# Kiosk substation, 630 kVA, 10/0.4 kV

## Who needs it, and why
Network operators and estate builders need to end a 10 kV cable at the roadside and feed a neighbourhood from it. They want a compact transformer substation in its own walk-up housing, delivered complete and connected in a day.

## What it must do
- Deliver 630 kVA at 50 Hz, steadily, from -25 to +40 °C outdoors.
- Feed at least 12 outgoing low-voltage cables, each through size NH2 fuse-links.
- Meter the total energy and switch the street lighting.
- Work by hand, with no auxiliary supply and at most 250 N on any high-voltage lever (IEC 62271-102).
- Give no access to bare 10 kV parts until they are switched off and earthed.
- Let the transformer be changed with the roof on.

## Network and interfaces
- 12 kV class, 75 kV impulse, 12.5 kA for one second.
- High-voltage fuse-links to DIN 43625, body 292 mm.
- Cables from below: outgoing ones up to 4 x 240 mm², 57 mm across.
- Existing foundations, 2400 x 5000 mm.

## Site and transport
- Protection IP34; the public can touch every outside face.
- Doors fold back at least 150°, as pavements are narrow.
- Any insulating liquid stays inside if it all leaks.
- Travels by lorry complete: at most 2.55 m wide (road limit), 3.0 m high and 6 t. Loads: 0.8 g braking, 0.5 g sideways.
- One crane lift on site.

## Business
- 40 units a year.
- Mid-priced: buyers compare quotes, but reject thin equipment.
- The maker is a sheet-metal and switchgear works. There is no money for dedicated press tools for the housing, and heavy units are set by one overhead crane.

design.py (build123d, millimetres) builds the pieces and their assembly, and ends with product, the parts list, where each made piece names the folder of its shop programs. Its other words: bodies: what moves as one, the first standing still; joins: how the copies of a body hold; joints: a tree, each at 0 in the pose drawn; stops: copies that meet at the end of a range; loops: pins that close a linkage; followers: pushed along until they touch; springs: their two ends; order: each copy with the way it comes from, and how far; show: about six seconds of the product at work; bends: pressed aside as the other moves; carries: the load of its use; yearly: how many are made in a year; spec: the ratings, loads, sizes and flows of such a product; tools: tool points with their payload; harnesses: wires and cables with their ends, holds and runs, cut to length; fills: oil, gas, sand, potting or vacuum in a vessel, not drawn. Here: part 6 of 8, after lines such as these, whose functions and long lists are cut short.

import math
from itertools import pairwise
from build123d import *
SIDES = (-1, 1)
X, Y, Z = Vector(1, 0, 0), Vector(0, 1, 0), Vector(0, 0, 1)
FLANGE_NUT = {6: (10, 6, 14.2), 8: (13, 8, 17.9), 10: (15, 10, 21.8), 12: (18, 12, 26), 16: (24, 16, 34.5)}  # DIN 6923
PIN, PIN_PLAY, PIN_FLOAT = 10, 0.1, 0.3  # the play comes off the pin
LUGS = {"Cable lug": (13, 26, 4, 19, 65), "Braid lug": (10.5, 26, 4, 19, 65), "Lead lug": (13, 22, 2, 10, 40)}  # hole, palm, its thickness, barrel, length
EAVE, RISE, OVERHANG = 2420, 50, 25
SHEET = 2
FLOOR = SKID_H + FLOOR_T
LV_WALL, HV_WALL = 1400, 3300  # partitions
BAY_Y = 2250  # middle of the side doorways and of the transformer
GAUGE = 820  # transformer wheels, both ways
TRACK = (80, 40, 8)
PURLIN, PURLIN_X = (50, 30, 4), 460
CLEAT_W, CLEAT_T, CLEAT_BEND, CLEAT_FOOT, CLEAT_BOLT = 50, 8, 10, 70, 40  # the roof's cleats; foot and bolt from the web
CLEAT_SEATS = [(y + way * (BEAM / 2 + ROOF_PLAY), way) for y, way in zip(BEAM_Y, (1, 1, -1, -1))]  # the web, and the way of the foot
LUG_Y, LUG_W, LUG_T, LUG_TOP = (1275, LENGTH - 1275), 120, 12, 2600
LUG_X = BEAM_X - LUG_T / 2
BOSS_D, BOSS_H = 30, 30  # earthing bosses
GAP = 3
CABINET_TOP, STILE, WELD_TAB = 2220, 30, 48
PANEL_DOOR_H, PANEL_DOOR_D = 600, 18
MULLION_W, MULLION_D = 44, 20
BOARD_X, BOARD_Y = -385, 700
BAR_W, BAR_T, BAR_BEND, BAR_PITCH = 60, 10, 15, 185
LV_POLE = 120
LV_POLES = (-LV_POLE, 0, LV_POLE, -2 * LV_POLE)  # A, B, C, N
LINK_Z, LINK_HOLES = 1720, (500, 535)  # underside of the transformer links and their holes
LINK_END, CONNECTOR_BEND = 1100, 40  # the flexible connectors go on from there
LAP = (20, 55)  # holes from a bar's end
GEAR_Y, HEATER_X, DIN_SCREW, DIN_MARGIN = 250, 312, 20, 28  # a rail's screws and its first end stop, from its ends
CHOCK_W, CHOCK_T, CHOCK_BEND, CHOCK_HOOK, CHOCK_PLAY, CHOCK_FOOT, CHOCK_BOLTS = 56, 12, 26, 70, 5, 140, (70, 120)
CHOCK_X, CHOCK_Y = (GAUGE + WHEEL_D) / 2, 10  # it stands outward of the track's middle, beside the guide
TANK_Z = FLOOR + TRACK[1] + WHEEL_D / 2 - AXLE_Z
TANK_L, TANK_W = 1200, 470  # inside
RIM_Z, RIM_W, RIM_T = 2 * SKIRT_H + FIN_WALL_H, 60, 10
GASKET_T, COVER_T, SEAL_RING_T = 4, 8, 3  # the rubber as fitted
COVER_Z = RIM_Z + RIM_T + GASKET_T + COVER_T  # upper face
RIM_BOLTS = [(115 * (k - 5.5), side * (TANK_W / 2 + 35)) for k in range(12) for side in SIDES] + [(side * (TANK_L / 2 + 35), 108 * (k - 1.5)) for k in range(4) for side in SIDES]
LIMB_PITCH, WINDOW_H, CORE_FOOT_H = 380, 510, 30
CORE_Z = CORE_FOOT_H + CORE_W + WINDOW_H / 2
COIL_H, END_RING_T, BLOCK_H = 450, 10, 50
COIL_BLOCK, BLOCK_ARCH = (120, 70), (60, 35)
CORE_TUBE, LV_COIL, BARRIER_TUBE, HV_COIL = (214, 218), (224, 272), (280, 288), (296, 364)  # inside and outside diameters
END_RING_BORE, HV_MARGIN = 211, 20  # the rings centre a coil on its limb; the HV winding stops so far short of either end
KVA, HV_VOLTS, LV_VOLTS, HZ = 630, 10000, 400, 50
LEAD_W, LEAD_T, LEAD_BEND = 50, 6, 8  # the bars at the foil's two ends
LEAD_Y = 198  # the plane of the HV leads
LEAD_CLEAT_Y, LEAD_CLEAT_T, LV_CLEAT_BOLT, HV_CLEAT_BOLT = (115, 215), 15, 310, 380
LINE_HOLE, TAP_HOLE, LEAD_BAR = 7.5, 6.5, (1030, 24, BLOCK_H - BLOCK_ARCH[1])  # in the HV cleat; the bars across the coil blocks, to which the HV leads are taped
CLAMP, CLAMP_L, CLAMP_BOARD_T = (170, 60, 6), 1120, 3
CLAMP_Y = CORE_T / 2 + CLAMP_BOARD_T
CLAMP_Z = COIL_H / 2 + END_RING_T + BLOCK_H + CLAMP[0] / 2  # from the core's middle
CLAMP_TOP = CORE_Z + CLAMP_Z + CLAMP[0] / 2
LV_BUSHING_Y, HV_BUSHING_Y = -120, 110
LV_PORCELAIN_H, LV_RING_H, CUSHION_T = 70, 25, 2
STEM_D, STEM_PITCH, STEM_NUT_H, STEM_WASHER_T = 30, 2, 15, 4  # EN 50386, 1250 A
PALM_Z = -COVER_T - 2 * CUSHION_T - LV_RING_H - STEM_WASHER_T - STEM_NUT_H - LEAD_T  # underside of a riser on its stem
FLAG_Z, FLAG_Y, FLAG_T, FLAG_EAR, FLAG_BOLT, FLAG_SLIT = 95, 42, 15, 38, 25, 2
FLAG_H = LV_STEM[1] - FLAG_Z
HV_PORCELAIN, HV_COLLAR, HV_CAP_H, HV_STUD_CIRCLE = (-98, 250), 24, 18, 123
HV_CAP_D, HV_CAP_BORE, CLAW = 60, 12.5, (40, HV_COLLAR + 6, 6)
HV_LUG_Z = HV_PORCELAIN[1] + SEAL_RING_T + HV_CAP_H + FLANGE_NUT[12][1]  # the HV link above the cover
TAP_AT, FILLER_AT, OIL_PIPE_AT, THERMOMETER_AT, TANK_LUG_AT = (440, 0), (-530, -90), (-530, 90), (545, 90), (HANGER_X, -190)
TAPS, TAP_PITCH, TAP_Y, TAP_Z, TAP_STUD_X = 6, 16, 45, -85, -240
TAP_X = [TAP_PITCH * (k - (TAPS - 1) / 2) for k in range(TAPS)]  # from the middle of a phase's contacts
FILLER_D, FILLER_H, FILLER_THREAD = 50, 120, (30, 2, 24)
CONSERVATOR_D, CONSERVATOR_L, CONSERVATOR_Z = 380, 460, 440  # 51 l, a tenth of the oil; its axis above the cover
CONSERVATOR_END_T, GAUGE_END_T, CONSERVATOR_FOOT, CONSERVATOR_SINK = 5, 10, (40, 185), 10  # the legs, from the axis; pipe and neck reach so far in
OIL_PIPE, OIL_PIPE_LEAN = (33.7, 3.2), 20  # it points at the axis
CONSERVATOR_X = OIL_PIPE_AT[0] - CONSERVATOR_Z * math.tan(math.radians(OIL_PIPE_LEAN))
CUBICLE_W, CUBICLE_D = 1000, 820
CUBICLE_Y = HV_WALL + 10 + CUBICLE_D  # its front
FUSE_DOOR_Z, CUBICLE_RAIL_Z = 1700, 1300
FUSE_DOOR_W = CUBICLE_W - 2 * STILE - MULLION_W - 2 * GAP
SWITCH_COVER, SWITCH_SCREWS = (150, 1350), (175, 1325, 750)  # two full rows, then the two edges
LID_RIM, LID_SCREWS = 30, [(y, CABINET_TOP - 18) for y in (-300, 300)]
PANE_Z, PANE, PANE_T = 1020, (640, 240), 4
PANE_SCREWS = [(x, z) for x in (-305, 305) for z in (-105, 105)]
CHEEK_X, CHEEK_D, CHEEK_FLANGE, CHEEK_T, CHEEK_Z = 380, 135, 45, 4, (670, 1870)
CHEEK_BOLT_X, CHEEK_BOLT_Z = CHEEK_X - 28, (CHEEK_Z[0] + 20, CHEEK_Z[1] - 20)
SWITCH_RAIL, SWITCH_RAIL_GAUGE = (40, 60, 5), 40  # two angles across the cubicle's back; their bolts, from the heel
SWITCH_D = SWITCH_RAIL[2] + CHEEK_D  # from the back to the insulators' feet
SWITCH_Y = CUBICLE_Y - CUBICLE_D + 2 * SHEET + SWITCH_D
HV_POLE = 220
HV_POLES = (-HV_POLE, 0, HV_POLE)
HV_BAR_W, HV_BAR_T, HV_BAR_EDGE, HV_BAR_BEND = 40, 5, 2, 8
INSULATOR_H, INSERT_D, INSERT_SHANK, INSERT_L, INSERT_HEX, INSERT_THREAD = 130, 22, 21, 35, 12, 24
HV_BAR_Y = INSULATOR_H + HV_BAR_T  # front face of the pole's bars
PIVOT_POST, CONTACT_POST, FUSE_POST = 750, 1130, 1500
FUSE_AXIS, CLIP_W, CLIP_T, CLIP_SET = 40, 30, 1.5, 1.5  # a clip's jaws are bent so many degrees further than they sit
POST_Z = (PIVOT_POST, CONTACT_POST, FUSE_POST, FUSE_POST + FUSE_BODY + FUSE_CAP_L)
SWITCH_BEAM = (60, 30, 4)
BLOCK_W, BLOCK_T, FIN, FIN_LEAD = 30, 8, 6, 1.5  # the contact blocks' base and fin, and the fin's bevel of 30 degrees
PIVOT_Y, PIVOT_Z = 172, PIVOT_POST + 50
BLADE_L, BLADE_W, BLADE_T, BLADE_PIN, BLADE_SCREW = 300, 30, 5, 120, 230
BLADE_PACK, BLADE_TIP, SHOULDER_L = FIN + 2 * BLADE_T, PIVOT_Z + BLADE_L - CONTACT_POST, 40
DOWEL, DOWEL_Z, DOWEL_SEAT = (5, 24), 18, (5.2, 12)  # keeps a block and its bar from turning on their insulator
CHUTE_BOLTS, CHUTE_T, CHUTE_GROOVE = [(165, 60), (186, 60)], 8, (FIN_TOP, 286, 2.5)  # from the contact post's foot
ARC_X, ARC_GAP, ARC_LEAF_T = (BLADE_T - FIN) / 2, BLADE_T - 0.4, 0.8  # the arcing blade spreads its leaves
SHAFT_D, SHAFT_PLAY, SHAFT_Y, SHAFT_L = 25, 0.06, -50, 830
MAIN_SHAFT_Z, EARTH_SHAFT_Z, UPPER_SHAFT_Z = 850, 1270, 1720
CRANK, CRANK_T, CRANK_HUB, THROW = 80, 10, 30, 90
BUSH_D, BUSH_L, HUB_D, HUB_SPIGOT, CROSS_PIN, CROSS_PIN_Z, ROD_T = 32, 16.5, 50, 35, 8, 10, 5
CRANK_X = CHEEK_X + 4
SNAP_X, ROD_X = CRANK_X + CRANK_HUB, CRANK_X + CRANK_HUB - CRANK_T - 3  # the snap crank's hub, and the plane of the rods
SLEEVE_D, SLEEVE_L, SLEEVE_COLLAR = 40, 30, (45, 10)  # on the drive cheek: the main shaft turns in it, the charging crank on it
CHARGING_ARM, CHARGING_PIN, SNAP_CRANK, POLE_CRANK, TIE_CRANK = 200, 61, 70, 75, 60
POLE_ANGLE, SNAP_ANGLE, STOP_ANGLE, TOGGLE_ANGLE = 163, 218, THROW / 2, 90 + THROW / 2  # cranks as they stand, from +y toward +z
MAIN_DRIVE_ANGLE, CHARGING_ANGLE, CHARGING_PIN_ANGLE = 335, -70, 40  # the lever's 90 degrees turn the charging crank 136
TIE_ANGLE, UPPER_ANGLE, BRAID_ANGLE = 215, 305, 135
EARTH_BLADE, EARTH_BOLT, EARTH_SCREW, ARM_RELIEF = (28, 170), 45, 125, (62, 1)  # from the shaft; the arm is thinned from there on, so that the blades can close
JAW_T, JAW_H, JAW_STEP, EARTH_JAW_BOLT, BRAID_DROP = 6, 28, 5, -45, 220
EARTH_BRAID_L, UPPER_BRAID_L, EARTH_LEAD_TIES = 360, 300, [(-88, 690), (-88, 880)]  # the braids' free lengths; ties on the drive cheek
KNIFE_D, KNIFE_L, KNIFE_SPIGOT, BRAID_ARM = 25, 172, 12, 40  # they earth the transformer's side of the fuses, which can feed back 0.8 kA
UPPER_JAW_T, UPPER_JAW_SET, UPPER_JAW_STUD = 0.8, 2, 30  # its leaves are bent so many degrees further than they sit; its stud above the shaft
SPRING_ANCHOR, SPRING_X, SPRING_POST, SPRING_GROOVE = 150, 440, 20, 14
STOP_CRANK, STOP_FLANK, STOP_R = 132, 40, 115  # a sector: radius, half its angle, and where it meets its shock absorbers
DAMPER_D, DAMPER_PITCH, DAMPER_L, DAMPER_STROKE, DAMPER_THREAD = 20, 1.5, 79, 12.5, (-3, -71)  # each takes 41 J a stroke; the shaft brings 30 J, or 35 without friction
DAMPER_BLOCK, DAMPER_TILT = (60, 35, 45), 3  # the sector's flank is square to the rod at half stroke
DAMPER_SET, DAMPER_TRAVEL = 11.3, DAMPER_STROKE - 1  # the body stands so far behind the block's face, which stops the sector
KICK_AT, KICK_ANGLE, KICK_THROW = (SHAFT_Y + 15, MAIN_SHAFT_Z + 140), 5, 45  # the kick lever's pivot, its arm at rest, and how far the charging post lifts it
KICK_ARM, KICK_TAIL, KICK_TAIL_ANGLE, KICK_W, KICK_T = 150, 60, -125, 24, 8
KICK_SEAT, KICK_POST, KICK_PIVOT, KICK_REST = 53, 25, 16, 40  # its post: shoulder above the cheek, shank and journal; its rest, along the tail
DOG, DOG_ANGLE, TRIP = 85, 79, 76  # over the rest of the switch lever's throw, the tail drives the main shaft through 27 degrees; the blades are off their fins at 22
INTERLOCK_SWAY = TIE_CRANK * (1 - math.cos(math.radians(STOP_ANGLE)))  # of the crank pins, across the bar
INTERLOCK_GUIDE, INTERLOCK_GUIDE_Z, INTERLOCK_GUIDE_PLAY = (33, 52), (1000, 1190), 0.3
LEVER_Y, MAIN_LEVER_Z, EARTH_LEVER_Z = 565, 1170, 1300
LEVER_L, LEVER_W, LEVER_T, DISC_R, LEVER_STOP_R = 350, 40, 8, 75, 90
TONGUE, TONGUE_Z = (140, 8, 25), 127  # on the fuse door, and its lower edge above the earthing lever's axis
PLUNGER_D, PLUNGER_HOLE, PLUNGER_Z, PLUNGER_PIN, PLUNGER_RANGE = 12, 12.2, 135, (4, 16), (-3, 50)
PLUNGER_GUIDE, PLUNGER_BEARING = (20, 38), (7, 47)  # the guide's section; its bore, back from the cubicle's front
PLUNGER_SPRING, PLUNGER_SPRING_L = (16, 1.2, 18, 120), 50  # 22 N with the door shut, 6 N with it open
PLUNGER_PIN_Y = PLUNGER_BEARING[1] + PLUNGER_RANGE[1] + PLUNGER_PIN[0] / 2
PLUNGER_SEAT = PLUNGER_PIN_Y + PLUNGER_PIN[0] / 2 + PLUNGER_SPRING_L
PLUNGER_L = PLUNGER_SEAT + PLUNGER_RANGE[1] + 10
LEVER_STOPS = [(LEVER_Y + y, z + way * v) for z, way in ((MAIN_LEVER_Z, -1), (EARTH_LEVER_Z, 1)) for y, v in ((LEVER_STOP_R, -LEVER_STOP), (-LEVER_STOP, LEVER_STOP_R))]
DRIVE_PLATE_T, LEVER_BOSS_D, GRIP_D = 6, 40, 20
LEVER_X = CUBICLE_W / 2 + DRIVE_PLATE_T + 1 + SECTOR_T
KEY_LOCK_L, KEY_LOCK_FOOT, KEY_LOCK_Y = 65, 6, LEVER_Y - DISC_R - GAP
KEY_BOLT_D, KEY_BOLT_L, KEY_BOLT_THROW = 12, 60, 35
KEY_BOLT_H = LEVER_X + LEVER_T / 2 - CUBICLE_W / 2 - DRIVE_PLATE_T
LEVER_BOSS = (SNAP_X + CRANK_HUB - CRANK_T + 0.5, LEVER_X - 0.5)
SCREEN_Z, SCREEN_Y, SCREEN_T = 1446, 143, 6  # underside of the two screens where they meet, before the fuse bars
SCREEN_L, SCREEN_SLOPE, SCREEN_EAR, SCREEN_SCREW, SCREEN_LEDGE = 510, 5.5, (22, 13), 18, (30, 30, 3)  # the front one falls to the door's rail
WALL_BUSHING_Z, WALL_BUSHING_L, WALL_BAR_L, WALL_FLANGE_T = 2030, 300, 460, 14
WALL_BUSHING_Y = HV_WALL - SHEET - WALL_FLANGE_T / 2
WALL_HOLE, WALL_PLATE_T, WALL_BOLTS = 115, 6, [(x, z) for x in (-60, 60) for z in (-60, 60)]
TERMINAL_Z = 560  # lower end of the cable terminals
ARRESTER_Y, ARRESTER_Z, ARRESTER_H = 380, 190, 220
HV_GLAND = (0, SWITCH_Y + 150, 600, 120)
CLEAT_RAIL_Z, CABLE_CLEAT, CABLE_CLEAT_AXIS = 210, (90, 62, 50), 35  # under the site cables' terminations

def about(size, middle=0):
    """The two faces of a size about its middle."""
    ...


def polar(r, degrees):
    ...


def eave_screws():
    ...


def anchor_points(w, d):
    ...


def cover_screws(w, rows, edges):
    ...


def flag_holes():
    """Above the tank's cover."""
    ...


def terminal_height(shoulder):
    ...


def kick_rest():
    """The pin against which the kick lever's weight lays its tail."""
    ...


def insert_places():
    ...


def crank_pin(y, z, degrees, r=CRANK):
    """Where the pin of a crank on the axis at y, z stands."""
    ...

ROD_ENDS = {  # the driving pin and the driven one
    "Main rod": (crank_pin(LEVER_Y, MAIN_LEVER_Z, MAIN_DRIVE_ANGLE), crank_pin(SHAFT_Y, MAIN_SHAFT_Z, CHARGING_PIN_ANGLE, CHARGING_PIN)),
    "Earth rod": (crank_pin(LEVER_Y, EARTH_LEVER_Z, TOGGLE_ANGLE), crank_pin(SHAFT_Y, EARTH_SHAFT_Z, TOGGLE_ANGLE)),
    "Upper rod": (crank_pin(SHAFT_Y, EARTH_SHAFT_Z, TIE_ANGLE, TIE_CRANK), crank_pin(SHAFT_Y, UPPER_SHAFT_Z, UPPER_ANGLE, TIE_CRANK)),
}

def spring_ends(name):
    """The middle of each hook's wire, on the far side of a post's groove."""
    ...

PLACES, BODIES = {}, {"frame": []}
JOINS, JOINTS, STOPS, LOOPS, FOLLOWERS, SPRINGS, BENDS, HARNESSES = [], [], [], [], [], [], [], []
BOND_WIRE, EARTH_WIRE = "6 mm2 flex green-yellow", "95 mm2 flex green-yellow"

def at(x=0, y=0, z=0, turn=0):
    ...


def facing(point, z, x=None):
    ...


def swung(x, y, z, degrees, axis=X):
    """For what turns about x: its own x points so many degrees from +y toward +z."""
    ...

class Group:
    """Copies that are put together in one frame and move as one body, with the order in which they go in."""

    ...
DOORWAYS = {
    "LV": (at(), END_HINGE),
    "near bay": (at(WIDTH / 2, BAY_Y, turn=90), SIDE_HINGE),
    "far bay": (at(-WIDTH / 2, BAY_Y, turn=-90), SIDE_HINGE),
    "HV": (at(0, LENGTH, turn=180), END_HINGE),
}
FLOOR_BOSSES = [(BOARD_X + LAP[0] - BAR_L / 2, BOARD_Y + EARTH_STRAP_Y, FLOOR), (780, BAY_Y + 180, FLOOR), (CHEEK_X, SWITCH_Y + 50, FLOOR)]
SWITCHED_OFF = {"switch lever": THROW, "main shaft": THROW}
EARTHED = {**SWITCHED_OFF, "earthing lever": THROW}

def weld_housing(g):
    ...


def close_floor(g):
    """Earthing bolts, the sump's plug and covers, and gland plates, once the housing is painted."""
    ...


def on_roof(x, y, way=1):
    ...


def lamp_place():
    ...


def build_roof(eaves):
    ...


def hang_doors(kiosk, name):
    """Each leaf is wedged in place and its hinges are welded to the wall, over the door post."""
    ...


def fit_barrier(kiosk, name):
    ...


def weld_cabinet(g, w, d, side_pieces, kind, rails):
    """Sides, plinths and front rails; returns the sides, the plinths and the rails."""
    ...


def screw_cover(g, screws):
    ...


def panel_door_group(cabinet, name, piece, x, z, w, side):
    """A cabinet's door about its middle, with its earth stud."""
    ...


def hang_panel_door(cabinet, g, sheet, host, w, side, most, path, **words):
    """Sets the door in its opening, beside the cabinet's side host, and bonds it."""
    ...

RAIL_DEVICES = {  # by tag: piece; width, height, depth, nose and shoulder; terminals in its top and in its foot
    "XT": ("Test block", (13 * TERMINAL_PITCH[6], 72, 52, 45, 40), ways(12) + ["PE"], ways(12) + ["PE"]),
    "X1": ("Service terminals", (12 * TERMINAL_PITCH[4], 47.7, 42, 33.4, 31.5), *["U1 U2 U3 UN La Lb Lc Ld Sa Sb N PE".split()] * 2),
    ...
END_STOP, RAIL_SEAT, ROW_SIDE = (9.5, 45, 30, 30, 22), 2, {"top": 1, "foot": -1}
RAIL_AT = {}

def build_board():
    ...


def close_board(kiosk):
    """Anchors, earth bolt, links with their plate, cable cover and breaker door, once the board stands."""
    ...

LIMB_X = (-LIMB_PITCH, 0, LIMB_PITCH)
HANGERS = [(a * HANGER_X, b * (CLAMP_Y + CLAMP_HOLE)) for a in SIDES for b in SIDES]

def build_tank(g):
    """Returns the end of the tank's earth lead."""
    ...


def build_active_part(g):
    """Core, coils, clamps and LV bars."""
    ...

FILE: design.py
def weld_conservator(lid, plate):
    g, neck = lid.aside("conservator", at(CONSERVATOR_X, 0, CONSERVATOR_Z)), CONSERVATOR_D / 2 - CONSERVATOR_SINK
    front = -CONSERVATOR_L / 2 - GAUGE_END_T
    shell = g.put("Conservator shell", at())
    g.put("Conservator end", at(y=CONSERVATOR_L / 2), Y, weld=shell + plate)
    g.put("Gauge end", at(y=front), -Y, weld=shell + plate)
    g.put("Oil pipe", at(OIL_PIPE_AT[0] - CONSERVATOR_X, OIL_PIPE_AT[1], -CONSERVATOR_Z) * Rot(Y=-OIL_PIPE_LEAN), -Z.rotate(Axis.Y, -OIL_PIPE_LEAN), weld=shell + plate)
    g.put("Filler neck", at(z=neck), weld=shell)
    lid.take(g, Z, 200)
    fittings = lid.within(at(CONSERVATOR_X, 0, CONSERVATOR_Z))
    fittings.put("Breather", at(z=neck + FILLER_H))
    fittings.put("Oil gauge", facing((0, front, 0), -Y, X))


def build_tank_cover(g):
    lid = g.aside("tank cover", at(z=COVER_Z))
    plate = lid.put("Tank cover", at())
    lid.put("Cover insert", at(), weld=plate)  # with 309L filler
    lid.put("Hanger", [at(x, y, CLAMP_TOP - COVER_Z) for x, y in HANGERS], -Z, weld=plate)
    lid.put("Tank lug", [at(*Vector(TANK_LUG_AT) * side) for side in SIDES], weld=plate)
    lid.put("Filler neck", at(*FILLER_AT), weld=plate)
    radii = [Vector(*polar(1, 45 + 90 * k)) for k in range(4)]
    hv = [Vector(x, HV_BUSHING_Y, 0) for x in HV_POLES]
    studs = [p + r * (HV_STUD_CIRCLE / 2) for p in hv for r in radii]
    lid.put("Stud M10x45", [at(*p) for p in studs] + [facing((TAP_STUD_X, 0, -COVER_T), -Z)], weld=plate)
    weld_conservator(lid, plate)
    top, low = SEAL_RING_T + LV_PORCELAIN_H, -COVER_T - CUSHION_T - LV_RING_H
    above = (("LV gasket", 0), ("LV porcelain", SEAL_RING_T), ("LV stem", 0), ("LV stem seal", top), ("Stem washer", top + SEAL_RING_T), ("Stem nut", FLAG_Z - STEM_NUT_H))
    below = (("LV cushion", low + LV_RING_H), ("LV under ring", low), ("LV cushion", low - CUSHION_T), ("Stem washer", low - CUSHION_T - STEM_WASHER_T), ("Stem nut", PALM_Z + LEAD_T))
    for stack, way in ((above, Z), (below, -Z)):
        for piece, z in stack:
            lid.put(piece, [at(x, LV_BUSHING_Y, z) for x in LV_POLES], way, 170)
    for x in sorted(LV_POLES):
        lid.put("LV flag", at(x, LV_BUSHING_Y, FLAG_Z))
        lid.bolts(10, 50, [(x + BAR_W / 2, LV_BUSHING_Y + FLAG_BOLT, FLAG_Z + FLAG_H / 2)], X)
    lid.put("HV gasket", [at(*p) for p in hv])
    lid.put("HV porcelain", [at(*p) for p in hv], travel=150)
    for r in radii:
        lid.put("Bushing claw", [facing(p + r * ((HV_STUD_CIRCLE + CLAW[0]) / 2) + Z * CLAW[1], -Z, r.cross(Z)) for p in hv], [Z * 23, r * 30])
        lid.nuts(10, [p + r * (HV_STUD_CIRCLE / 2) + Z * CLAW[1] for p in hv], Z, 16, [r * 30])
    lid.put("HV stem", [at(*p) for p in hv], travel=400)
    lid.put("HV cushion", [at(p.X, p.Y, HV_PORCELAIN[0] - CUSHION_T) for p in hv], -Z)
    lid.fasten("Brass nut", [p + Z * (HV_PORCELAIN[0] - CUSHION_T) for p in hv], -Z, 40)
    for piece, z in (("HV stem seal", 0), ("HV cap", SEAL_RING_T), ("Brass nut", SEAL_RING_T + HV_CAP_H)):
        lid.put(piece, [at(p.X, p.Y, HV_PORCELAIN[1] + z) for p in hv], travel=70)
    lid.put("Tap gasket", at(*TAP_AT, -COVER_T - SEAL_RING_T), -Z)
    lid.joint("tap changer", (*TAP_AT, 0), Z, [-60, 60], holds_by=lid.unit(at(*TAP_AT), -Z, 80, "Tap changer", "Tap knob", "tap changer"))
    lid.put("Tap nut", at(*TAP_AT), travel=70)
    lid.nuts(10, [(TAP_STUD_X, 0, -COVER_T - 20)], -Z)
    lid.put("Thermometer", at(*THERMOMETER_AT), travel=120)
    lid.put("Relief valve", at(*FILLER_AT, FILLER_H))
    return lid


def build_transformer():
    """The active part hangs from the cover; it is connected, dried and lowered into the tank, which is then filled under vacuum."""
    g = Group("transformer", at(0, BAY_Y, TANK_Z))
    lead = build_tank(g)
    core = build_active_part(g)
    core.take(build_tank_cover(g), Z, 150)
    for side in SIDES:
        core.bolts(12, 30, [(x, y, CLAMP_TOP - CLAMP[2]) for x, y in HANGERS if y * side > 0], -Z, out=[Y * side * 200])
    core.fasten("Stem nut", [(x, LV_BUSHING_Y, COVER_Z + PALM_Z) for x in LV_POLES], -Z, 22, [X * LV_POLE / 2, Y * -200])
    seats = [Vector(x, HV_BUSHING_Y, COVER_Z + HV_PORCELAIN[0] - CUSHION_T - FLANGE_NUT[12][1]) for x in HV_POLES]
    lugs = [core.lay_lug("Lead lug", p, -Z, Y, 22, [Y * 200]) for p in seats]
    core.fasten("Brass nut", [p - Z * 2 for p in seats], -Z, 20, [Y * 200])
    wire_transformer(core, lugs)
    g.put("Tank gasket", at(z=RIM_Z + RIM_T))
    g.take(core, Z, 1150)
    for side in SIDES:
        g.bolts(10, 25, [(x, y, COVER_Z) for x, y in RIM_BOLTS if abs(y) < TANK_W / 2 < side * x], Z, out=[X * (side * 300)])
        g.bolts(10, 25, [(x, y, COVER_Z) for x, y in RIM_BOLTS if side * y > TANK_W / 2], Z, out=[Y * (side * 100)])
    return g, lead


DRIVES = (  # lever, what it turns, rod; the lever's height; angles of the lever and its crank
    ("switch lever", "charging crank", "Main rod", MAIN_LEVER_Z, 0, MAIN_DRIVE_ANGLE),
    ("earthing lever", "earth shaft", "Earth rod", EARTH_LEVER_Z, 90, TOGGLE_ANGLE),
)
SHAFTS = {"main shaft": MAIN_SHAFT_Z, "earth shaft": EARTH_SHAFT_Z, "upper shaft": UPPER_SHAFT_Z}


def spring_blades(g, spring, points):
    """The nuts are tight on the screws' shoulders, so the springs alone press the twin blades on their fins."""
    g.fasten(spring, [p - X * (BLADE_PACK / 2) for p in points], -X, 20)
    g.fasten("Shoulder screw", [p + X * (BLADE_PACK / 2) for p in points], -X, 60)
    g.nuts(8, [p + X * (BLADE_PACK / 2) for p in points], X, 20)


def bolt_earth_blades(g):
    """Returns the end of the shaft's braid, whose lug lies under the last bolt."""
    for side in SIDES:
        g.put("Earth blade", [swung(x + side * (FIN + BLADE_T) / 2, SHAFT_Y, EARTH_SHAFT_Z, 90) for x in HV_POLES], X * side, 20)
    *heads, last = [Vector(x + BLADE_PACK / 2, SHAFT_Y, EARTH_SHAFT_Z + EARTH_BOLT) for x in HV_POLES]
    braid, palm = g.lay_lug("Braid lug", last, X, Vector(0, *polar(1, 225))), LUGS["Braid lug"][2]
    g.bolts(10, 35, [last + X * palm], X, BLADE_PACK + palm)
    g.bolts(10, 35, heads, X, BLADE_PACK)
    spring_blades(g, "Earth spring", [Vector(x, SHAFT_Y, EARTH_SHAFT_Z + EARTH_SCREW) for x in HV_POLES])
    return braid


def pin_crank(rotor, piece, place):
    """The crank is welded on its hub, plated, and pinned on the shaft."""
    g = rotor.aside(f"{rotor.body} {piece.lower()}", place)
    hub = g.put("Crank hub", at())
    crank = g.put(piece, at(z=CRANK_HUB - CRANK_T / 2), weld=hub)
    if piece in ("Spring crank", "Snap crank"):
        g.put("Crank post", at(SNAP_CRANK if piece == "Snap crank" else CRANK, 0, CRANK_HUB), weld=crank)
    if piece == "Spring crank":
        g.put("Interlock pin", at(*polar(TIE_CRANK, TOGGLE_ANGLE - STOP_ANGLE), CRANK_HUB), weld=crank)
    rotor.take(g, Plane(place).z_dir, CRANK_HUB + 5)
    way = -Y if piece == "Spring crank" else Y
    rotor.put("Spring pin", place * facing(way * (HUB_D / 2) + Z * CROSS_PIN_Z, way), travel=HUB_D + 5, press=hub)
    return crank


def pin_rod(g, rod, driver, driven, side, way, out=()):
    """On the inner faces of its two cranks; the pins go in from outside, and out is the far one's further path."""
    near, far = (p + X * (side * ROD_X) for p in ROD_ENDS[rod])
    g.within(body=rod.lower()).put(rod, facing(near, X, far - near), way, 60)
    for body, point, path in ((driver, near, ()), (driven, far, out)):
        g.within(body=body).pin("Link pin", PIN, BLADE_PACK, point + X * (side * (SNAP_X - ROD_X)), X * side, Z, path)
    g.within(body=driver).joint(rod.lower(), near, X)
    LOOPS.append({"between": [rod.lower(), driven], "at": g.point(far), "axis": g.way(X)})


def hook_spring(g, piece, start, end):
    a, b = spring_ends(piece)
    (copy,) = g.put(piece, facing(a, b - a, X.cross(b - a)), X * math.copysign(1, a.X))
    SPRINGS.append({"copy": copy, "from": [start, g.point(a)], "to": [end, g.point(b)]})


def weld_stops(g, seats, host):
    """Returns their buffers."""
    return [g.put("Lever buffer", seat * at(z=CHEEK_T), snap=[stop])[0] for seat, stop in zip(seats, g.put("Stop pin", seats, weld=host))]


def damper_seats():
    """On the faces that stop the main shaft, shut and open."""
    flank = STOP_ANGLE + STOP_FLANK
    x = X * (-CHEEK_X - DAMPER_BLOCK[0] / 2)
    return [facing(crank_pin(SHAFT_Y, MAIN_SHAFT_Z, way * flank, STOP_R) + x, (0, *polar(1, way * (flank - DAMPER_TILT - 90))), X * way) for way in (1, -1)]


def fit_dampers(g, sector):
    for name, seat, pressed in zip(("closing damper", "opening damper"), damper_seats(), (DAMPER_TRAVEL, 0)):
        axis = g.within(seat)
        _, rod = axis.unit(at(z=-DAMPER_SET), -Z, 70, "Shock absorber", "Absorber rod", name, at(z=-pressed))
        axis.put("Absorber nut", facing((0, 0, -DAMPER_BLOCK[2]), -Z))
        axis.joint(name, (0, 0, -DAMPER_SET), -Z, [-pressed, DAMPER_STROKE - pressed], "slide")
        FOLLOWERS.append({"joint": name, "between": [rod, *sector], "toward": -1})


def fit_kick_lever(g, post, rest):
    pivot = Vector(CHEEK_X + KICK_SEAT + KICK_T / 2, *KICK_AT)
    lever = g.within(body="kick lever").put("Kick lever", swung(*pivot, KICK_ANGLE))
    g.put("E-clip 12", facing(pivot + X * (KICK_T / 2 + PIN_FLOAT + 0.05), X, -Z), Z, 30)
    g.joint("kick lever", pivot, X, [0, KICK_THROW])
    STOPS.append({"joint": "kick lever", "at": 0, "between": lever + rest})
    FOLLOWERS.append({"joint": "kick lever", "between": lever + post, "toward": -1})


def build_snap_drive(g, blocks, rest):
    """Once over the centre, the spring throws the main shaft from one shock absorber to the other; if the blades stick, the kick lever forces them off."""
    crank, rotor = g.aside("charging crank", body="charging crank"), g.within(body="main shaft")
    hub = crank.put("Charging hub", swung(CHEEK_X + PIN_FLOAT, SHAFT_Y, MAIN_SHAFT_Z, CHARGING_ANGLE))
    place = swung(SNAP_X - CRANK_T / 2, SHAFT_Y, MAIN_SHAFT_Z, CHARGING_ANGLE)
    post = crank.put("Charging post", place * at(CHARGING_ARM, 0, CRANK_T / 2), weld=crank.put("Charging crank", place, weld=hub))
    g.take(crank, X)
    g.joint(crank.body, (ROD_X, SHAFT_Y, MAIN_SHAFT_Z), X)
    pin_crank(rotor, "Snap crank", swung(SNAP_X, SHAFT_Y, MAIN_SHAFT_Z, SNAP_ANGLE))
    sector = pin_crank(rotor, "Stop crank", swung(-CRANK_X, SHAFT_Y, MAIN_SHAFT_Z, STOP_ANGLE, -X))
    g.joint(rotor.body, (0, SHAFT_Y, MAIN_SHAFT_Z), -X, [0, THROW], holds_by=sector + blocks[:1], after={"switch lever": TRIP})
    STOPS.extend({"joint": rotor.body, "at": end, "between": sector + [stop]} for end, stop in zip((0, THROW), blocks))
    fit_dampers(g, sector)
    fit_kick_lever(g, post, rest)
    hook_spring(g, "Snap spring", crank.body, rotor.body)


def fit_interlock_bar(g):
    point = crank_pin(SHAFT_Y, MAIN_SHAFT_Z, STOP_ANGLE, TIE_CRANK) - X * ROD_X
    g.within(body="interlock bar").put("Interlock bar", swung(*point, 0), -Z, 330)
    g.within(body="main shaft").pin("Link pin", PIN, BLADE_PACK, point - X * (SNAP_X - ROD_X), -X, Z)
    g.joint("interlock bar", (-ROD_X, point.Y + INTERLOCK_SWAY / 2, sum(INTERLOCK_GUIDE_Z) / 2), -Z, kind="slide")
    LOOPS.append({"between": ["interlock bar", "main shaft"], "at": g.point(point), "axis": g.way(X), "type": "slot", "along": g.way(Y)})


def build_earthing_drive(g):
    """The earthing shaft earths the fuses' lower ends, and turns the upper shaft, which earths the transformer."""
    rotor = g.within(body="earth shaft")
    pin_crank(rotor, "Drive crank", swung(CRANK_X, SHAFT_Y, EARTH_SHAFT_Z, TOGGLE_ANGLE))
    pin_crank(rotor, "Spring crank", swung(-CRANK_X, SHAFT_Y, EARTH_SHAFT_Z, TOGGLE_ANGLE, -X))
    pin_crank(g.within(body="upper shaft"), "Upper crank", swung(-CRANK_X, SHAFT_Y, UPPER_SHAFT_Z, UPPER_ANGLE, -X))
    g.joint("earth shaft", (0, SHAFT_Y, EARTH_SHAFT_Z), -X)
    g.joint("upper shaft", (0, SHAFT_Y, UPPER_SHAFT_Z), X)
    low, high = ROD_ENDS["Upper rod"]
    pin_rod(g, "Upper rod", "earth shaft", "upper shaft", -1, [(high - low) * 0.6, Y * 150])
    fit_interlock_bar(g)
    hook_spring(g, "Toggle spring", "frame", "earth shaft")


def fit_door_plunger(axis, guide):
    slide = axis.within(body="door plunger")
    (spring,) = axis.put("Plunger spring", at(z=PLUNGER_SEAT - PLUNGER_SPRING_L), X)
    plunger = slide.put("Door plunger", at(), -Z, PLUNGER_L)
    pin = slide.put("Plunger pin", facing((PLUNGER_PIN[1] / 2, 0, PLUNGER_PIN_Y), X), press=plunger)
    axis.joint(slide.body, (0, 0, sum(PLUNGER_BEARING) / 2), -Z, list(PLUNGER_RANGE), "slide")
    STOPS.extend({"joint": slide.body, "at": end, "between": copy + guide} for end, copy in zip(PLUNGER_RANGE, (plunger, pin)))
    SPRINGS.append({"copy": spring, "from": ["frame", axis.point((0, 0, PLUNGER_SEAT))], "to": [slide.body, axis.point((0, 0, PLUNGER_SEAT - PLUNGER_SPRING_L))]})
    FOLLOWERS.append({"joint": slide.body, "between": plunger + ["Door tongue-1"], "toward": 1})

def build_switch():
    """The hand only charges a spring, which throws the blades open or shut at its own speed."""
    g = Group("load-break switch", at(0, SWITCH_Y))
    cheek = g.put("Spring cheek", at(-CHEEK_X))
    g.put("Switch beam", [facing((0, -CHEEK_T, z), -Y, X) for z in POST_Z], X, weld=cheek)
    g.put("Anchor post", facing((-CHEEK_X, SHAFT_Y, EARTH_SHAFT_Z - SPRING_ANCHOR), -X), weld=cheek)
    blocks = g.put("Damper block", damper_seats(), -X, weld=cheek)
    g.put("Interlock guide", at(-CHEEK_X, SHAFT_Y + TIE_CRANK - INTERLOCK_SWAY / 2), -X, weld=cheek)
    g.put("Screen wing", facing((-CHEEK_X, 0, SCREEN_Z - CHEEK_T), -Z, -X), -X, weld=cheek)
    g.put("Shaft bush", [facing((-CHEEK_X, SHAFT_Y, z), -X) for z in SHAFTS.values()], press=cheek)
    for name, z in SHAFTS.items():
        rotor = g.aside(name, body=name)
        bar = rotor.put(name.capitalize(), swung(0, SHAFT_Y, z, 0))
        if z == MAIN_SHAFT_Z:
            rotor.put("Pole crank", [swung(x + (FIN + CRANK_T) / 2, SHAFT_Y, z, POLE_ANGLE) for x in HV_POLES], travel=700, weld=bar)
            rotor.put("Position flag", swung(HV_POLE / 2, SHAFT_Y, z, 90), Z, weld=bar)
        elif z == EARTH_SHAFT_Z:
            rotor.put("Earth arm", [swung(x, SHAFT_Y, z, 90) for x in HV_POLES], travel=700, weld=bar)
            arm = bolt_earth_blades(rotor)
        else:
            x = BUSH_L + 0.5 + CRANK_T - CHEEK_X
            rotor.put("Earth knife", [facing((pole, SHAFT_Y, z), -Z) for pole in HV_POLES], weld=bar)
            rotor.put("Braid arm", swung(x - CRANK_T / 2, SHAFT_Y, z, BRAID_ANGLE), -X, 80, weld=bar)
            (upper_arm,) = rotor.lugs(crank_pin(SHAFT_Y, z, BRAID_ANGLE, BRAID_ARM) + X * x, X, Vector(0, *polar(1, BRAID_ANGLE + 90)), piece="Lead lug", length=16)
        g.take(rotor, X)
    g.put("Rear screen", at(z=SCREEN_Z), X)
    side_frame = g.aside("drive cheek")
    cheek = side_frame.put("Drive cheek", at(CHEEK_X))
    side_frame.put("Screen wing", at(CHEEK_X, 0, SCREEN_Z - CHEEK_T), X, weld=cheek)
    side_frame.put("Kick post", facing((CHEEK_X, *KICK_AT), X), weld=cheek)
    rest = side_frame.put("Rest pin", facing((CHEEK_X, *kick_rest()), X), weld=cheek)
    sleeve = side_frame.put("Cheek sleeve", facing((CHEEK_X, SHAFT_Y, MAIN_SHAFT_Z), X), -X, weld=cheek)
    side_frame.put("Shaft bush", facing((CHEEK_X + SLEEVE_L, SHAFT_Y, MAIN_SHAFT_Z), X), press=sleeve)
    side_frame.put("Shaft bush", [facing((CHEEK_X, SHAFT_Y, z), X) for z in (EARTH_SHAFT_Z, UPPER_SHAFT_Z)], press=cheek)
    braid, lead = side_frame.lugs((CHEEK_X - CHEEK_T, -CHEEK_D / 2, EARTH_SHAFT_Z - BRAID_DROP), -X, Z, -Z, length=30, grip=CHEEK_T)
    g.take(side_frame, X)
    bight = [(CHEEK_X - u, SHAFT_Y - v, EARTH_SHAFT_Z - drop) for u, v, drop in ((45, 25, 110), (110, 55, 170), (140, 65, 60))]  # the shaft's throw draws it out
    g.lead("earth shaft braid", "PE", "95 mm2 flex grey tinned braid", braid, arm, EARTH_BRAID_L, *bight, dressed=False)
    g.bolts(8, 16, [(CHEEK_BOLT_X, 0, z) for z in POST_Z], Y)
    build_snap_drive(g, blocks, rest)
    build_earthing_drive(g)

    seats = [(x, z) for x in HV_POLES for z in POST_Z]
    for k, (x, z) in enumerate(seats, 1):
        post = g.aside(f"post insulator {k}", facing((x, -CHEEK_T, z), Y, X))
        inserts = post.put("Post insert", insert_places())
        post.put("Post insulator", at(), overmould=inserts)
        g.take(post, Y)
    feet = [Vector(x, -CHEEK_T - SWITCH_BEAM[2], z) for x, z in seats]
    earthed = feet.pop(len(POST_Z) - 1)  # the upper shaft's braid lies under this one
    braid = g.lay_lug("Lead lug", earthed, -Y, -X)
    g.bolts(12, 25, feet + [earthed - Y * LUGS["Lead lug"][2]], -Y)
    bight = (60 - CHEEK_X, SHAFT_Y - 70, UPPER_SHAFT_Z - 40), (90 - CHEEK_X, SHAFT_Y - 50, UPPER_SHAFT_Z + 20)
    g.lead("upper shaft braid", "PE", "16 mm2 flex grey tinned braid", upper_arm, braid, UPPER_BRAID_L, *bight, dressed=False)
    for bar, end, piece, z in (("Cable terminal", TERMINAL_Z, "Pivot block", PIVOT_POST), ("Fuse bar", CONTACT_POST - 20, "Contact block", CONTACT_POST)):
        g.put(bar, [at(x, INSULATOR_H, end) for x in HV_POLES], Y)
        for x, held in zip(HV_POLES, g.put(piece, [at(x, 0, z) for x in HV_POLES], Y)):
            g.put("Pole dowel", facing((x, HV_BAR_Y + BLOCK_T, z + DOWEL_Z), Y), travel=30, press=[held])
    arrester_leads = [g.lay_lug("Lead lug", (x, HV_BAR_Y + BLOCK_T, PIVOT_POST), Y, -Z) for x in HV_POLES]
    for z, palm in ((PIVOT_POST, LUGS["Lead lug"][2]), (CONTACT_POST, 0)):
        g.bar_bolts(12, 35, [(x, HV_BAR_Y + BLOCK_T + palm, z) for x in HV_POLES], Y)
    g.put("Earth jaw", [at(x, INSULATOR_H, EARTH_SHAFT_Z) for x in HV_POLES], -Y, 20)
    g.bar_bolts(12, 30, [(x, HV_BAR_Y, EARTH_SHAFT_Z + EARTH_JAW_BOLT) for x in HV_POLES], Y)
    leaves, chute = [], ARC_GAP + 2 * (ARC_LEAF_T + CHUTE_T)
    for side, hand in zip(SIDES, ("Left", "Right")):
        leaves.append(g.put(f"{hand} arc leaf", [at(x + ARC_X + side * ARC_GAP / 2, 0, CONTACT_POST) for x in HV_POLES], X * side, 30))
        g.put(f"{hand} arc cheek", [at(x + ARC_X + side * (chute / 2 - CHUTE_T), 0, CONTACT_POST) for x in HV_POLES], X * side, 30)
    g.bolts(6, 30, [(x + ARC_X - chute / 2, y, CONTACT_POST + z) for x in HV_POLES for y, z in CHUTE_BOLTS], -X, chute)
    for phase, x, pair in zip("ABC", HV_POLES, zip(*leaves)):
        blade, rod = g.within(body=f"blade {phase}"), g.within(body=f"pushrod {phase}")
        pivot, crank = Vector(x, PIVOT_Y, PIVOT_Z), crank_pin(SHAFT_Y, MAIN_SHAFT_Z, POLE_ANGLE, POLE_CRANK) + X * x
        eye = pivot + Z * BLADE_PIN
        left, right = (swung(x + side * (FIN + BLADE_T) / 2, PIVOT_Y, PIVOT_Z, 90) for side in SIDES)
        brazed = blade.aside(f"arcing blade {phase}")
        horn = brazed.put("Arcing blade", swung(x + ARC_X, PIVOT_Y, PIVOT_Z, 90), solder=brazed.put("Main blade", left))
        BENDS.extend([leaf, *horn] for leaf in pair)
        blade.take(brazed, [Y * 45, Z * -120, Y * 150])
        blade.put("Main blade", right, X, 40)
        spring_blades(blade, "Contact spring", [pivot, pivot + Z * BLADE_SCREW])
        rod.put("Pushrod", facing(crank, X, eye - crank), (eye - crank).normalized(), 350)
        blade.pin("Link pin", PIN, BLADE_PACK, eye - X * (BLADE_PACK / 2), -X, Y)
        g.within(body="main shaft").pin("Link pin", PIN, BLADE_PACK, crank - X * (FIN / 2), -X, Z)
        g.joint(blade.body, pivot, -X)
        g.within(body="main shaft").joint(rod.body, crank, X)
        LOOPS.append({"between": [rod.body, blade.body], "at": g.point(eye), "axis": g.way(X)})
    return g, lead, arrester_leads


def build_cubicle():
    g = Group("HV cubicle", at(0, CUBICLE_Y, turn=180))
    inside = Group(g.name, at(0, SWITCH_Y), steps=g.steps)
    rails = (("Cubicle rail", CUBICLE_RAIL_Z), ("Cubicle fascia", FUSE_DOOR_Z + PANEL_DOOR_H / 2 + GAP))
    sides, plinths, rails = weld_cabinet(g, CUBICLE_W, CUBICLE_D, ["Drive side", "Cubicle side"], "Cubicle", rails)
    g.put("Mullion", at(STILE + MULLION_W / 2 - CUBICLE_W / 2, 0, FUSE_DOOR_Z), -Y, weld=rails)
    back = g.put("Cubicle back", at(y=CUBICLE_D - 2 * SHEET), travel=2100, weld=sides + plinths[1:])
    inside.put("Switch rail", [facing((0, -SWITCH_D, z + side * SWITCH_RAIL_GAUGE), Z * -side, X * -side) for side, z in zip(SIDES, CHEEK_BOLT_Z)], Y, 100, weld=sides + back)
    inside.put("Arrester rail", facing((0, ARRESTER_Y, ARRESTER_Z), -Z, X), travel=100, weld=sides)
    cleat_y = HV_GLAND[1] - SWITCH_Y - CABLE_CLEAT_AXIS
    inside.put("Cleat rail", facing((0, cleat_y, CLEAT_RAIL_Z), -Y, X), -Z, 150, weld=sides)
    screen = inside.within(at(0, SCREEN_Y, SCREEN_Z) * Rot(X=-SCREEN_SLOPE) * at(y=SCREEN_L / 2))
    for side, host in zip(SIDES, sides[::-1]):
        screen.put("Screen ledge", facing((side * (CUBICLE_W / 2 - SHEET), 0, -SCREEN_LEDGE[2]), Z, Y * side), X * -side, weld=[host])
    plate = inside.put("Drive plate", at(CUBICLE_W / 2), X, weld=sides[:1])
    inside.put("Lever boss", [facing((LEVER_BOSS[0], LEVER_Y, drive[3]), X) for drive in DRIVES], weld=plate)
    inside.put("Drive rib", at(CUBICLE_W / 2, 0, (MAIN_LEVER_Z + EARTH_LEVER_Z) / 2), X, weld=sides[:1] + plate)  # in stitches along the side
    axis = inside.within(facing(((CUBICLE_W + PLUNGER_GUIDE[0]) / 2, CUBICLE_Y - SWITCH_Y, EARTH_LEVER_Z + PLUNGER_Z), -Y, X))
    guide = axis.put("Plunger guide", at(), X, weld=sides[:1])
    stops = weld_stops(inside, [facing((CUBICLE_W / 2 + DRIVE_PLATE_T, y, z), X) for y, z in LEVER_STOPS], plate)
    fit_door_plunger(axis, guide)
    switch, switch_lead, arrester_leads = build_switch()
    inside.take(switch, [Z * 8, Y * SWITCH_RAIL[0], Z * 1700])
    inside.bolts(8, 16, [(side * CHEEK_BOLT_X, -SWITCH_D - SHEET, z) for side in SIDES for z in CHEEK_BOLT_Z], -Y)
    for name, driven, rod, z, degrees, crank in DRIVES:
        hub = LEVER_BOSS[0] - 0.5
        lever = inside.aside(name, body=name)
        arm = lever.put("Hand lever", swung(LEVER_X, LEVER_Y, z, degrees))
        lever.put("Lever shaft", swung(hub - CRANK_HUB, LEVER_Y, z, crank), -X, weld=arm)
        lever.put("Lever grip", swung(LEVER_X, LEVER_Y, z, degrees) * at(LEVER_L), weld=arm)
        if z == EARTH_LEVER_Z:
            lever.put("Door sector", swung(LEVER_X, LEVER_Y, z, degrees), -X, weld=arm)
        inside.take(lever, X, 160)
        pin_crank(inside.within(body=name), "Drive crank", swung(hub, LEVER_Y, z, crank, -X))
        ends = stops[:1:-1] if degrees else stops[:2]  # past its centre, the spring draws the lever against either buffer
        inside.joint(name, (LEVER_X, LEVER_Y, z), -X, [0, THROW], holds_by=arm + ends[:1], after=SWITCHED_OFF if degrees else {"main shaft": THROW})
        STOPS.extend({"joint": name, "at": end, "between": arm + [stop]} for end, stop in zip((0, THROW), ends))
        pin_rod(inside, rod, name, driven, 1, [Y * 127, X * -60, Z * -150, Y * 700] if degrees else -Z, [Y * 300] if degrees else ())
    key = inside.within(facing((CUBICLE_W / 2 + DRIVE_PLATE_T, KEY_LOCK_Y, EARTH_LEVER_Z), X, Y))
    pair = key.unit(at(), Z, 40, "Key interlock", "Key bolt", "key bolt")
    key.joint("key bolt", (0, 0, KEY_BOLT_H), X, [0, KEY_BOLT_THROW], "slide", holds_by=pair, after=EARTHED)
    inside.put("Arrester", [at(x, ARRESTER_Y, ARRESTER_Z) for x in HV_POLES])
    inside.bolts(12, 25, [(x, ARRESTER_Y, ARRESTER_Z - SWITCH_BEAM[2]) for x in HV_POLES], -Z)
    for phase, x, end in zip("ABC", HV_POLES, arrester_leads):
        top = Vector(x, ARRESTER_Y, ARRESTER_Z + ARRESTER_H)
        (lug,) = inside.lugs(top, Z, -Y, piece="Lead lug")
        inside.lead(f"arrester lead {phase}", f"HV {phase}", "16 mm2 red silicone", lug, end, top + (0, -60, 5), (x, HV_BAR_Y + BLOCK_T + 5, PIVOT_POST - 55))
    (rail_lead,) = inside.lugs((CHEEK_X, ARRESTER_Y, ARRESTER_Z), Z, -Y, grip=SWITCH_BEAM[2])
    inside.put("Cable cleat", [facing((x, cleat_y, CLEAT_RAIL_Z), Y, X) for x in HV_POLES])
    screen.put("Fuse screen", at(), [move.rotate(Axis.X, SCREEN_SLOPE) for move in (Z * 100, Y * -10, Z * 750)])
    screen.fasten("Screw M6x12", [(side * (CUBICLE_W / 2 - SHEET - SCREEN_SCREW), 0, SCREEN_T) for side in SIDES], Z, 25)
    g.put("Cubicle roof", at(0, CUBICLE_D / 2, CABINET_TOP - SHEET))
    for side in SIDES:
        g.fasten("Cover screw", [(side * CUBICLE_W / 2, CUBICLE_D / 2 + y, z) for y, z in LID_SCREWS], X * side, 20)
    return g, rail_lead, switch_lead


def connect_hv(kiosk):
    """Wall bushings, upper bars, fuses, anchors, cover and fuse door, once the cubicle stands."""
    for phase, x in zip("ABC", HV_POLES):
        bushing = kiosk.aside(f"wall bushing {phase}", facing((x, WALL_BUSHING_Y, WALL_BUSHING_Z), -Y, X))
        bushing.put("Wall bushing", at(), overmould=bushing.put("Bushing bar", at()))
        kiosk.take(bushing, -Y, 280)
    points = [(x + u, WALL_BUSHING_Y - WALL_FLANGE_T / 2, WALL_BUSHING_Z + v) for x in HV_POLES for u, v in WALL_BOLTS]
    kiosk.bolts(6, 25, points, -Y, out=[Y * -250])
    g = kiosk.within(at(0, SWITCH_Y))
    for k, x in enumerate(HV_POLES, 1):
        top, stud = g.aside(f"top bar {k}", at(x, INSULATOR_H)), UPPER_SHAFT_Z + UPPER_JAW_STUD
        top.put("Clinch stud", facing((0, HV_BAR_T, stud), -Y), Y, press=top.put("Top bar", at(z=POST_Z[3])))
        top.put("Upper jaw", at(z=UPPER_SHAFT_Z), -Y)
        top.nuts(6, [(0, -UPPER_JAW_T, stud)], -Y)
        g.take(top, [Y * 150, Z * -100])
    points = [(x, WALL_BUSHING_Y + WALL_BAR_L / 2 - 20, WALL_BUSHING_Z + 1.5 * HV_BAR_T) for x in HV_POLES]
    kiosk.bar_bolts(12, 30, points, Z, 2 * HV_BAR_T, out=[Y * 300, Z * -250], nut_out=[Z * -80, X * 80])
    for x in HV_POLES:
        clips = g.put("Fuse clip", [at(x, HV_BAR_Y, z) for z in POST_Z[2:]], Y)
        g.bar_bolts(12, 25, [(x, HV_BAR_Y + CLIP_T, z) for z in POST_Z[2:]], Y)
        g.put("HV fuse", at(x, HV_BAR_Y + FUSE_AXIS, sum(POST_Z[2:]) / 2), Y, 600, snap=clips)
    front = kiosk.within(at(0, CUBICLE_Y, turn=180))
    front.bolts(8, 16, [(x, y, FLOOR + SHEET) for x, y in anchor_points(CUBICLE_W, CUBICLE_D)], Z, out=[Z * 150])
    panel = front.aside("switch cover")
    panel.put("Switch cover", at())
    panel.put("Window pane", at(z=PANE_Z), Y)
    panel.bolts(6, 12, [(x, -SHEET, PANE_Z + z) for x, z in PANE_SCREWS], -Y, SHEET + PANE_T, "Screw")
    front.take(panel, -Y)
    screw_cover(front, cover_screws(CUBICLE_W, SWITCH_SCREWS[:2], SWITCH_SCREWS[2:]))
    door, sheet = panel_door_group(front, "fuse door", "Fuse door", MULLION_W / 2, FUSE_DOOR_Z, FUSE_DOOR_W, 1)
    after = {"HV right door": 120, "HV left door": 120, **EARTHED}
    hang_panel_door(front, door, sheet, "Cubicle side-1", FUSE_DOOR_W, 1, 97.5, [Y * -20, X * 90, Y * -100], after=after)  # it ends on the kiosk's jamb
    length, t, h = TONGUE  # it is welded on before the powder coat, and the door is hung with the earthing lever down
    place = at(CUBICLE_W / 2 + PLUNGER_GUIDE[0] - length / 2, CUBICLE_Y + t / 2, EARTH_LEVER_Z + TONGUE_Z + h / 2)
    kiosk.within(body=door.body).put("Door tongue", place, [X * -30, Y * 100], weld=sheet)


def build_kiosk():
    """Board and cubicle are craned into the welded housing, the transformer is rolled in, then roof and doors close it."""
    g = Group("kiosk")
    eaves = weld_housing(g)
    close_floor(g)
    g.take(build_board(), [X * 35, Z * 2550])
    close_board(g)
    cubicle, rail_lead, switch_lead = build_cubicle()
    g.take(cubicle, [Y * 20, Z * 2550])
    earth_cubicle(g, rail_lead, switch_lead)
    connect_hv(g)
    transformer, tank_lead = build_transformer()
    g.take(transformer, X, 2100)
    chocks = about(GAUGE + 2 * CHOCK_Y, BAY_Y)
    g.put("Chock", [at(CHOCK_X, y, FLOOR + TRACK[1]) for y in chocks], X, 100)
    g.bolts(12, 25, [(CHOCK_X + x, y, FLOOR + TRACK[1] + CHOCK_T) for x in CHOCK_BOLTS for y in chocks], Z)
    g.put("LV connector", [at(x, BOARD_Y, LINK_Z) for x in LV_POLES], travel=160)
    g.bar_bolts(10, 25, [(x, BOARD_Y + LINK_END - lap, LINK_Z + 2 * BAR_T) for x in LV_POLES for lap in LAP], Z)
    lid = g.within(at(0, BAY_Y, TANK_Z + COVER_Z))
    lid.bar_bolts(10, 25, [(x, LV_BUSHING_Y - FLAG_Y - BAR_T, z) for x in LV_POLES for z in flag_holes()], -Y)
    lid.put("HV link", [at(x, HV_BUSHING_Y, HV_LUG_Z) for x in HV_POLES])
    lid.fasten("Brass nut", [(x, HV_BUSHING_Y, HV_LUG_Z + HV_BAR_T) for x in HV_POLES], Z, 30)
    g.bar_bolts(12, 30, [(x, WALL_BUSHING_Y - WALL_BAR_L / 2 + 20, WALL_BUSHING_Z + 1.5 * HV_BAR_T) for x in HV_POLES], Z, 2 * HV_BAR_T)
    g.lead("tank earth", "PE", EARTH_WIRE, *g.lugs(Vector(FLOOR_BOSSES[1]) + Z * BOSS_H, Z, -X), tank_lead)
    for name in ("near bay", "far bay"):
        fit_barrier(g, name)
    g.take(build_roof(eaves), Z, 260)
    for y, sheet in zip(LUG_Y, ("Second roof sheet-1", "Fourth roof sheet-1")):
        g.put("Lug collar", [on_roof(side * LUG_X, y) for side in SIDES], Z, LUG_TOP - EAVE, glue=[sheet])
    g.put("Eave screw", eave_screws())
    for x in about(2 * PURLIN_X):
        for y, way in CLEAT_SEATS:
            out = [Z * -100, Y * (BAY_Y - y) if LV_WALL < y < HV_WALL else X * -x]
            g.put("Roof cleat", at(x, y, EAVE, 90 - 90 * way), out)
            g.bolts(8, 16, [(x, y + way * CLEAT_BOLT, EAVE - CLEAT_T)], -Z, out=out)
    g.put("Lamp diffuser", lamp_place(), [Z * -400, Y * -600])
    for name in DOORWAYS:
        hang_doors(g, name)
    return g.steps




def wire_transformer(g, lugs):
    """Paper-covered copper rope, brazed to the windings: lines, delta and taps."""
    (low, high), aside = about(COIL_H - 2 * HV_MARGIN - 10, CORE_Z), 110
    levels = about(2 * CLAMP_Z - CLAMP[0] - LEAD_BAR[2], CORE_Z)
    line_amps, coil_amps = (round(KVA * 1000 / HV_VOLTS / factor, 1) for factor in (math.sqrt(3), 3))
    line, rope, bars = "16 mm2 brown paper-covered", "10 mm2 brown paper-covered", []
    for z in levels:
        blocks = [f"Coil block-{k}" for k, place in enumerate(PLACES["Coil block"], 1) if place.position.Y > BAY_Y and abs(place.position.Z - TANK_Z - z) < BLOCK_H]
        bars += g.put("Lead bar", at(0, CLAMP_Y + COIL_BLOCK[1], z), Y, glue=blocks)

    def taped(level, x, along=Z):
        return g.hold((x, LEAD_Y, levels[level]), along, by="tape", on=bars[level])

    def coil_end(k, u, z, out=Y):
        return g.end(f"HV winding-{k + 1}", "solder", (LIMB_X[k] + u, math.sqrt(HV_COIL[1] ** 2 / 4 - u**2), z), out)

    def rise(start, x, z):
        """From the upper bar aslant to the cleat, and through it."""
        holds = {"bar": taped(1, start), "cleat": g.hold((x, LEAD_Y, CLAMP_TOP + LEAD_CLEAT_T / 2), Z, by="HV cleat-1")}
        return holds, ["bar", (start, LEAD_Y, levels[1] + 20), (x, LEAD_Y, CLAMP_TOP - 15), "cleat", (x, LEAD_Y, z)]

    for k, (phase, limb, pole, lug) in enumerate(zip("ABC", LIMB_X, HV_POLES, lugs)):
        before, x = (k - 1) % 3, limb - aside
        start, across = LIMB_X[before] + aside, [(x, LEAD_Y, high - 40)]
        ends = {"bushing": lug, "splice": g.hold((x, LEAD_Y, high + 35), Z, by="splice"), "start": coil_end(k, -aside, high), "finish": coil_end(before, aside, low)}
        holds, up = rise(x, pole, lug["at"][2] - TANK_Z)
        if start > x:  # the long lead passes under the other two
            tapes = {f"tape {n}": taped(0, u, X) for n, u in enumerate((start - 50, LIMB_PITCH / 3, -LIMB_PITCH / 3, x + 50), 1)}
            holds, across = holds | tapes, [(start, LEAD_Y, levels[0]), *tapes, (x, LEAD_Y, levels[0])]
        runs = [g.dressed("splice", *up, "bushing"), g.dressed("start", (x, LEAD_Y, high), "splice")]
        runs.append(g.dressed("finish", (start, LEAD_Y, low), *across, "splice", cover="brown sleeve"))  # a crepe paper tube stiffens the delta lead
        wires = [[f"HV {phase}", "splice.1", f"{end}.1", *wire] for end, *wire in (("bushing", line, line_amps), ("start", rope, coil_amps), ("finish", rope, coil_amps))]
        g.harness(f"line lead {phase}", ends, runs, holds=holds, wires=wires)
        for n, u in enumerate(TAP_X):
            z, contact, top = CORE_Z + 20 * n, pole + HV_POLE / 2 + u, COVER_Z + TAP_Z
            tap, sleeve = coil_end(k, u, z, (Y + Z).normalized()), g.end("Tap changer-1", "screw", (contact, TAP_Y, top), Y)
            knee, (holds, up) = (limb + u, LEAD_Y, z + BAY_Y + LEAD_Y - tap["at"][1]), rise(limb + u, contact, top)
            g.lead(f"tap lead {phase}{n + 1}", f"tap {phase}{n + 1}", rope, tap, sleeve, knee, *up, amps=coil_amps, holds=holds)


def earth_cubicle(kiosk, rail_lead, switch_lead):
    """Both leads come with the cubicle, the long one tied to the switch's cheek, and are bolted to the floor once it stands."""
    g, (y, z) = kiosk.within(at(0, SWITCH_Y)), EARTH_LEAD_TIES[-1]
    rail_earth, switch_earth = kiosk.lugs(Vector(FLOOR_BOSSES[2]) + Z * BOSS_H, Z, Y, -Y, out=[X * -40, Y * -40, Z * 140, Y * CUBICLE_D])
    g.lead("arrester earth", "PE", EARTH_WIRE, rail_earth, rail_lead)
    x, lug = CHEEK_X - CHEEK_T - 8, Vector(switch_lead["at"]) - Y * SWITCH_Y
    ties = {f"tie {k}": g.hold((x, *point), Z, tie="Drive cheek-1") for k, point in enumerate(EARTH_LEAD_TIES, 1)}
    via = (CHEEK_X, y, switch_earth["at"][2]), *ties, (x, y, z + 25), lug - Z * 25
    g.lead("switch earth", "PE", EARTH_WIRE, switch_earth | {"after": g.last()}, switch_lead, *via, holds=ties, after="@drive cheek")


def rail_ends(g, pins):
    """The ends on rail devices that pins such as "Q1 top.3" name; each terminal takes one ferrule."""
    ends = {}
    for tag, (piece, (w, h, _, _, shoulder), *rows) in RAIL_DEVICES.items():
        for (row, side), names in zip(ROW_SIDE.items(), rows):
            if used := [name for name in names if f"{tag} {row}.{name}" in pins]:
                point = (RAIL_AT[tag][0], GEAR_Y - RAIL_SEAT - terminal_height(shoulder), RAIL_AT[tag][1] + side * h / 2)
                ends[f"{tag} {row}"] = g.terminals(f"{piece}-1", "ferrule", point, Z * side, X * (w / len(names)), names, used)
    return ends


def wired(wires):
    return [pin for wire in wires for pin in wire[1:3]]


def in_line(end, z):
    """The point of the board that lies straight over or under an end."""
    return end["at"][0] - BOARD_X, end["at"][1] - BOARD_Y, z
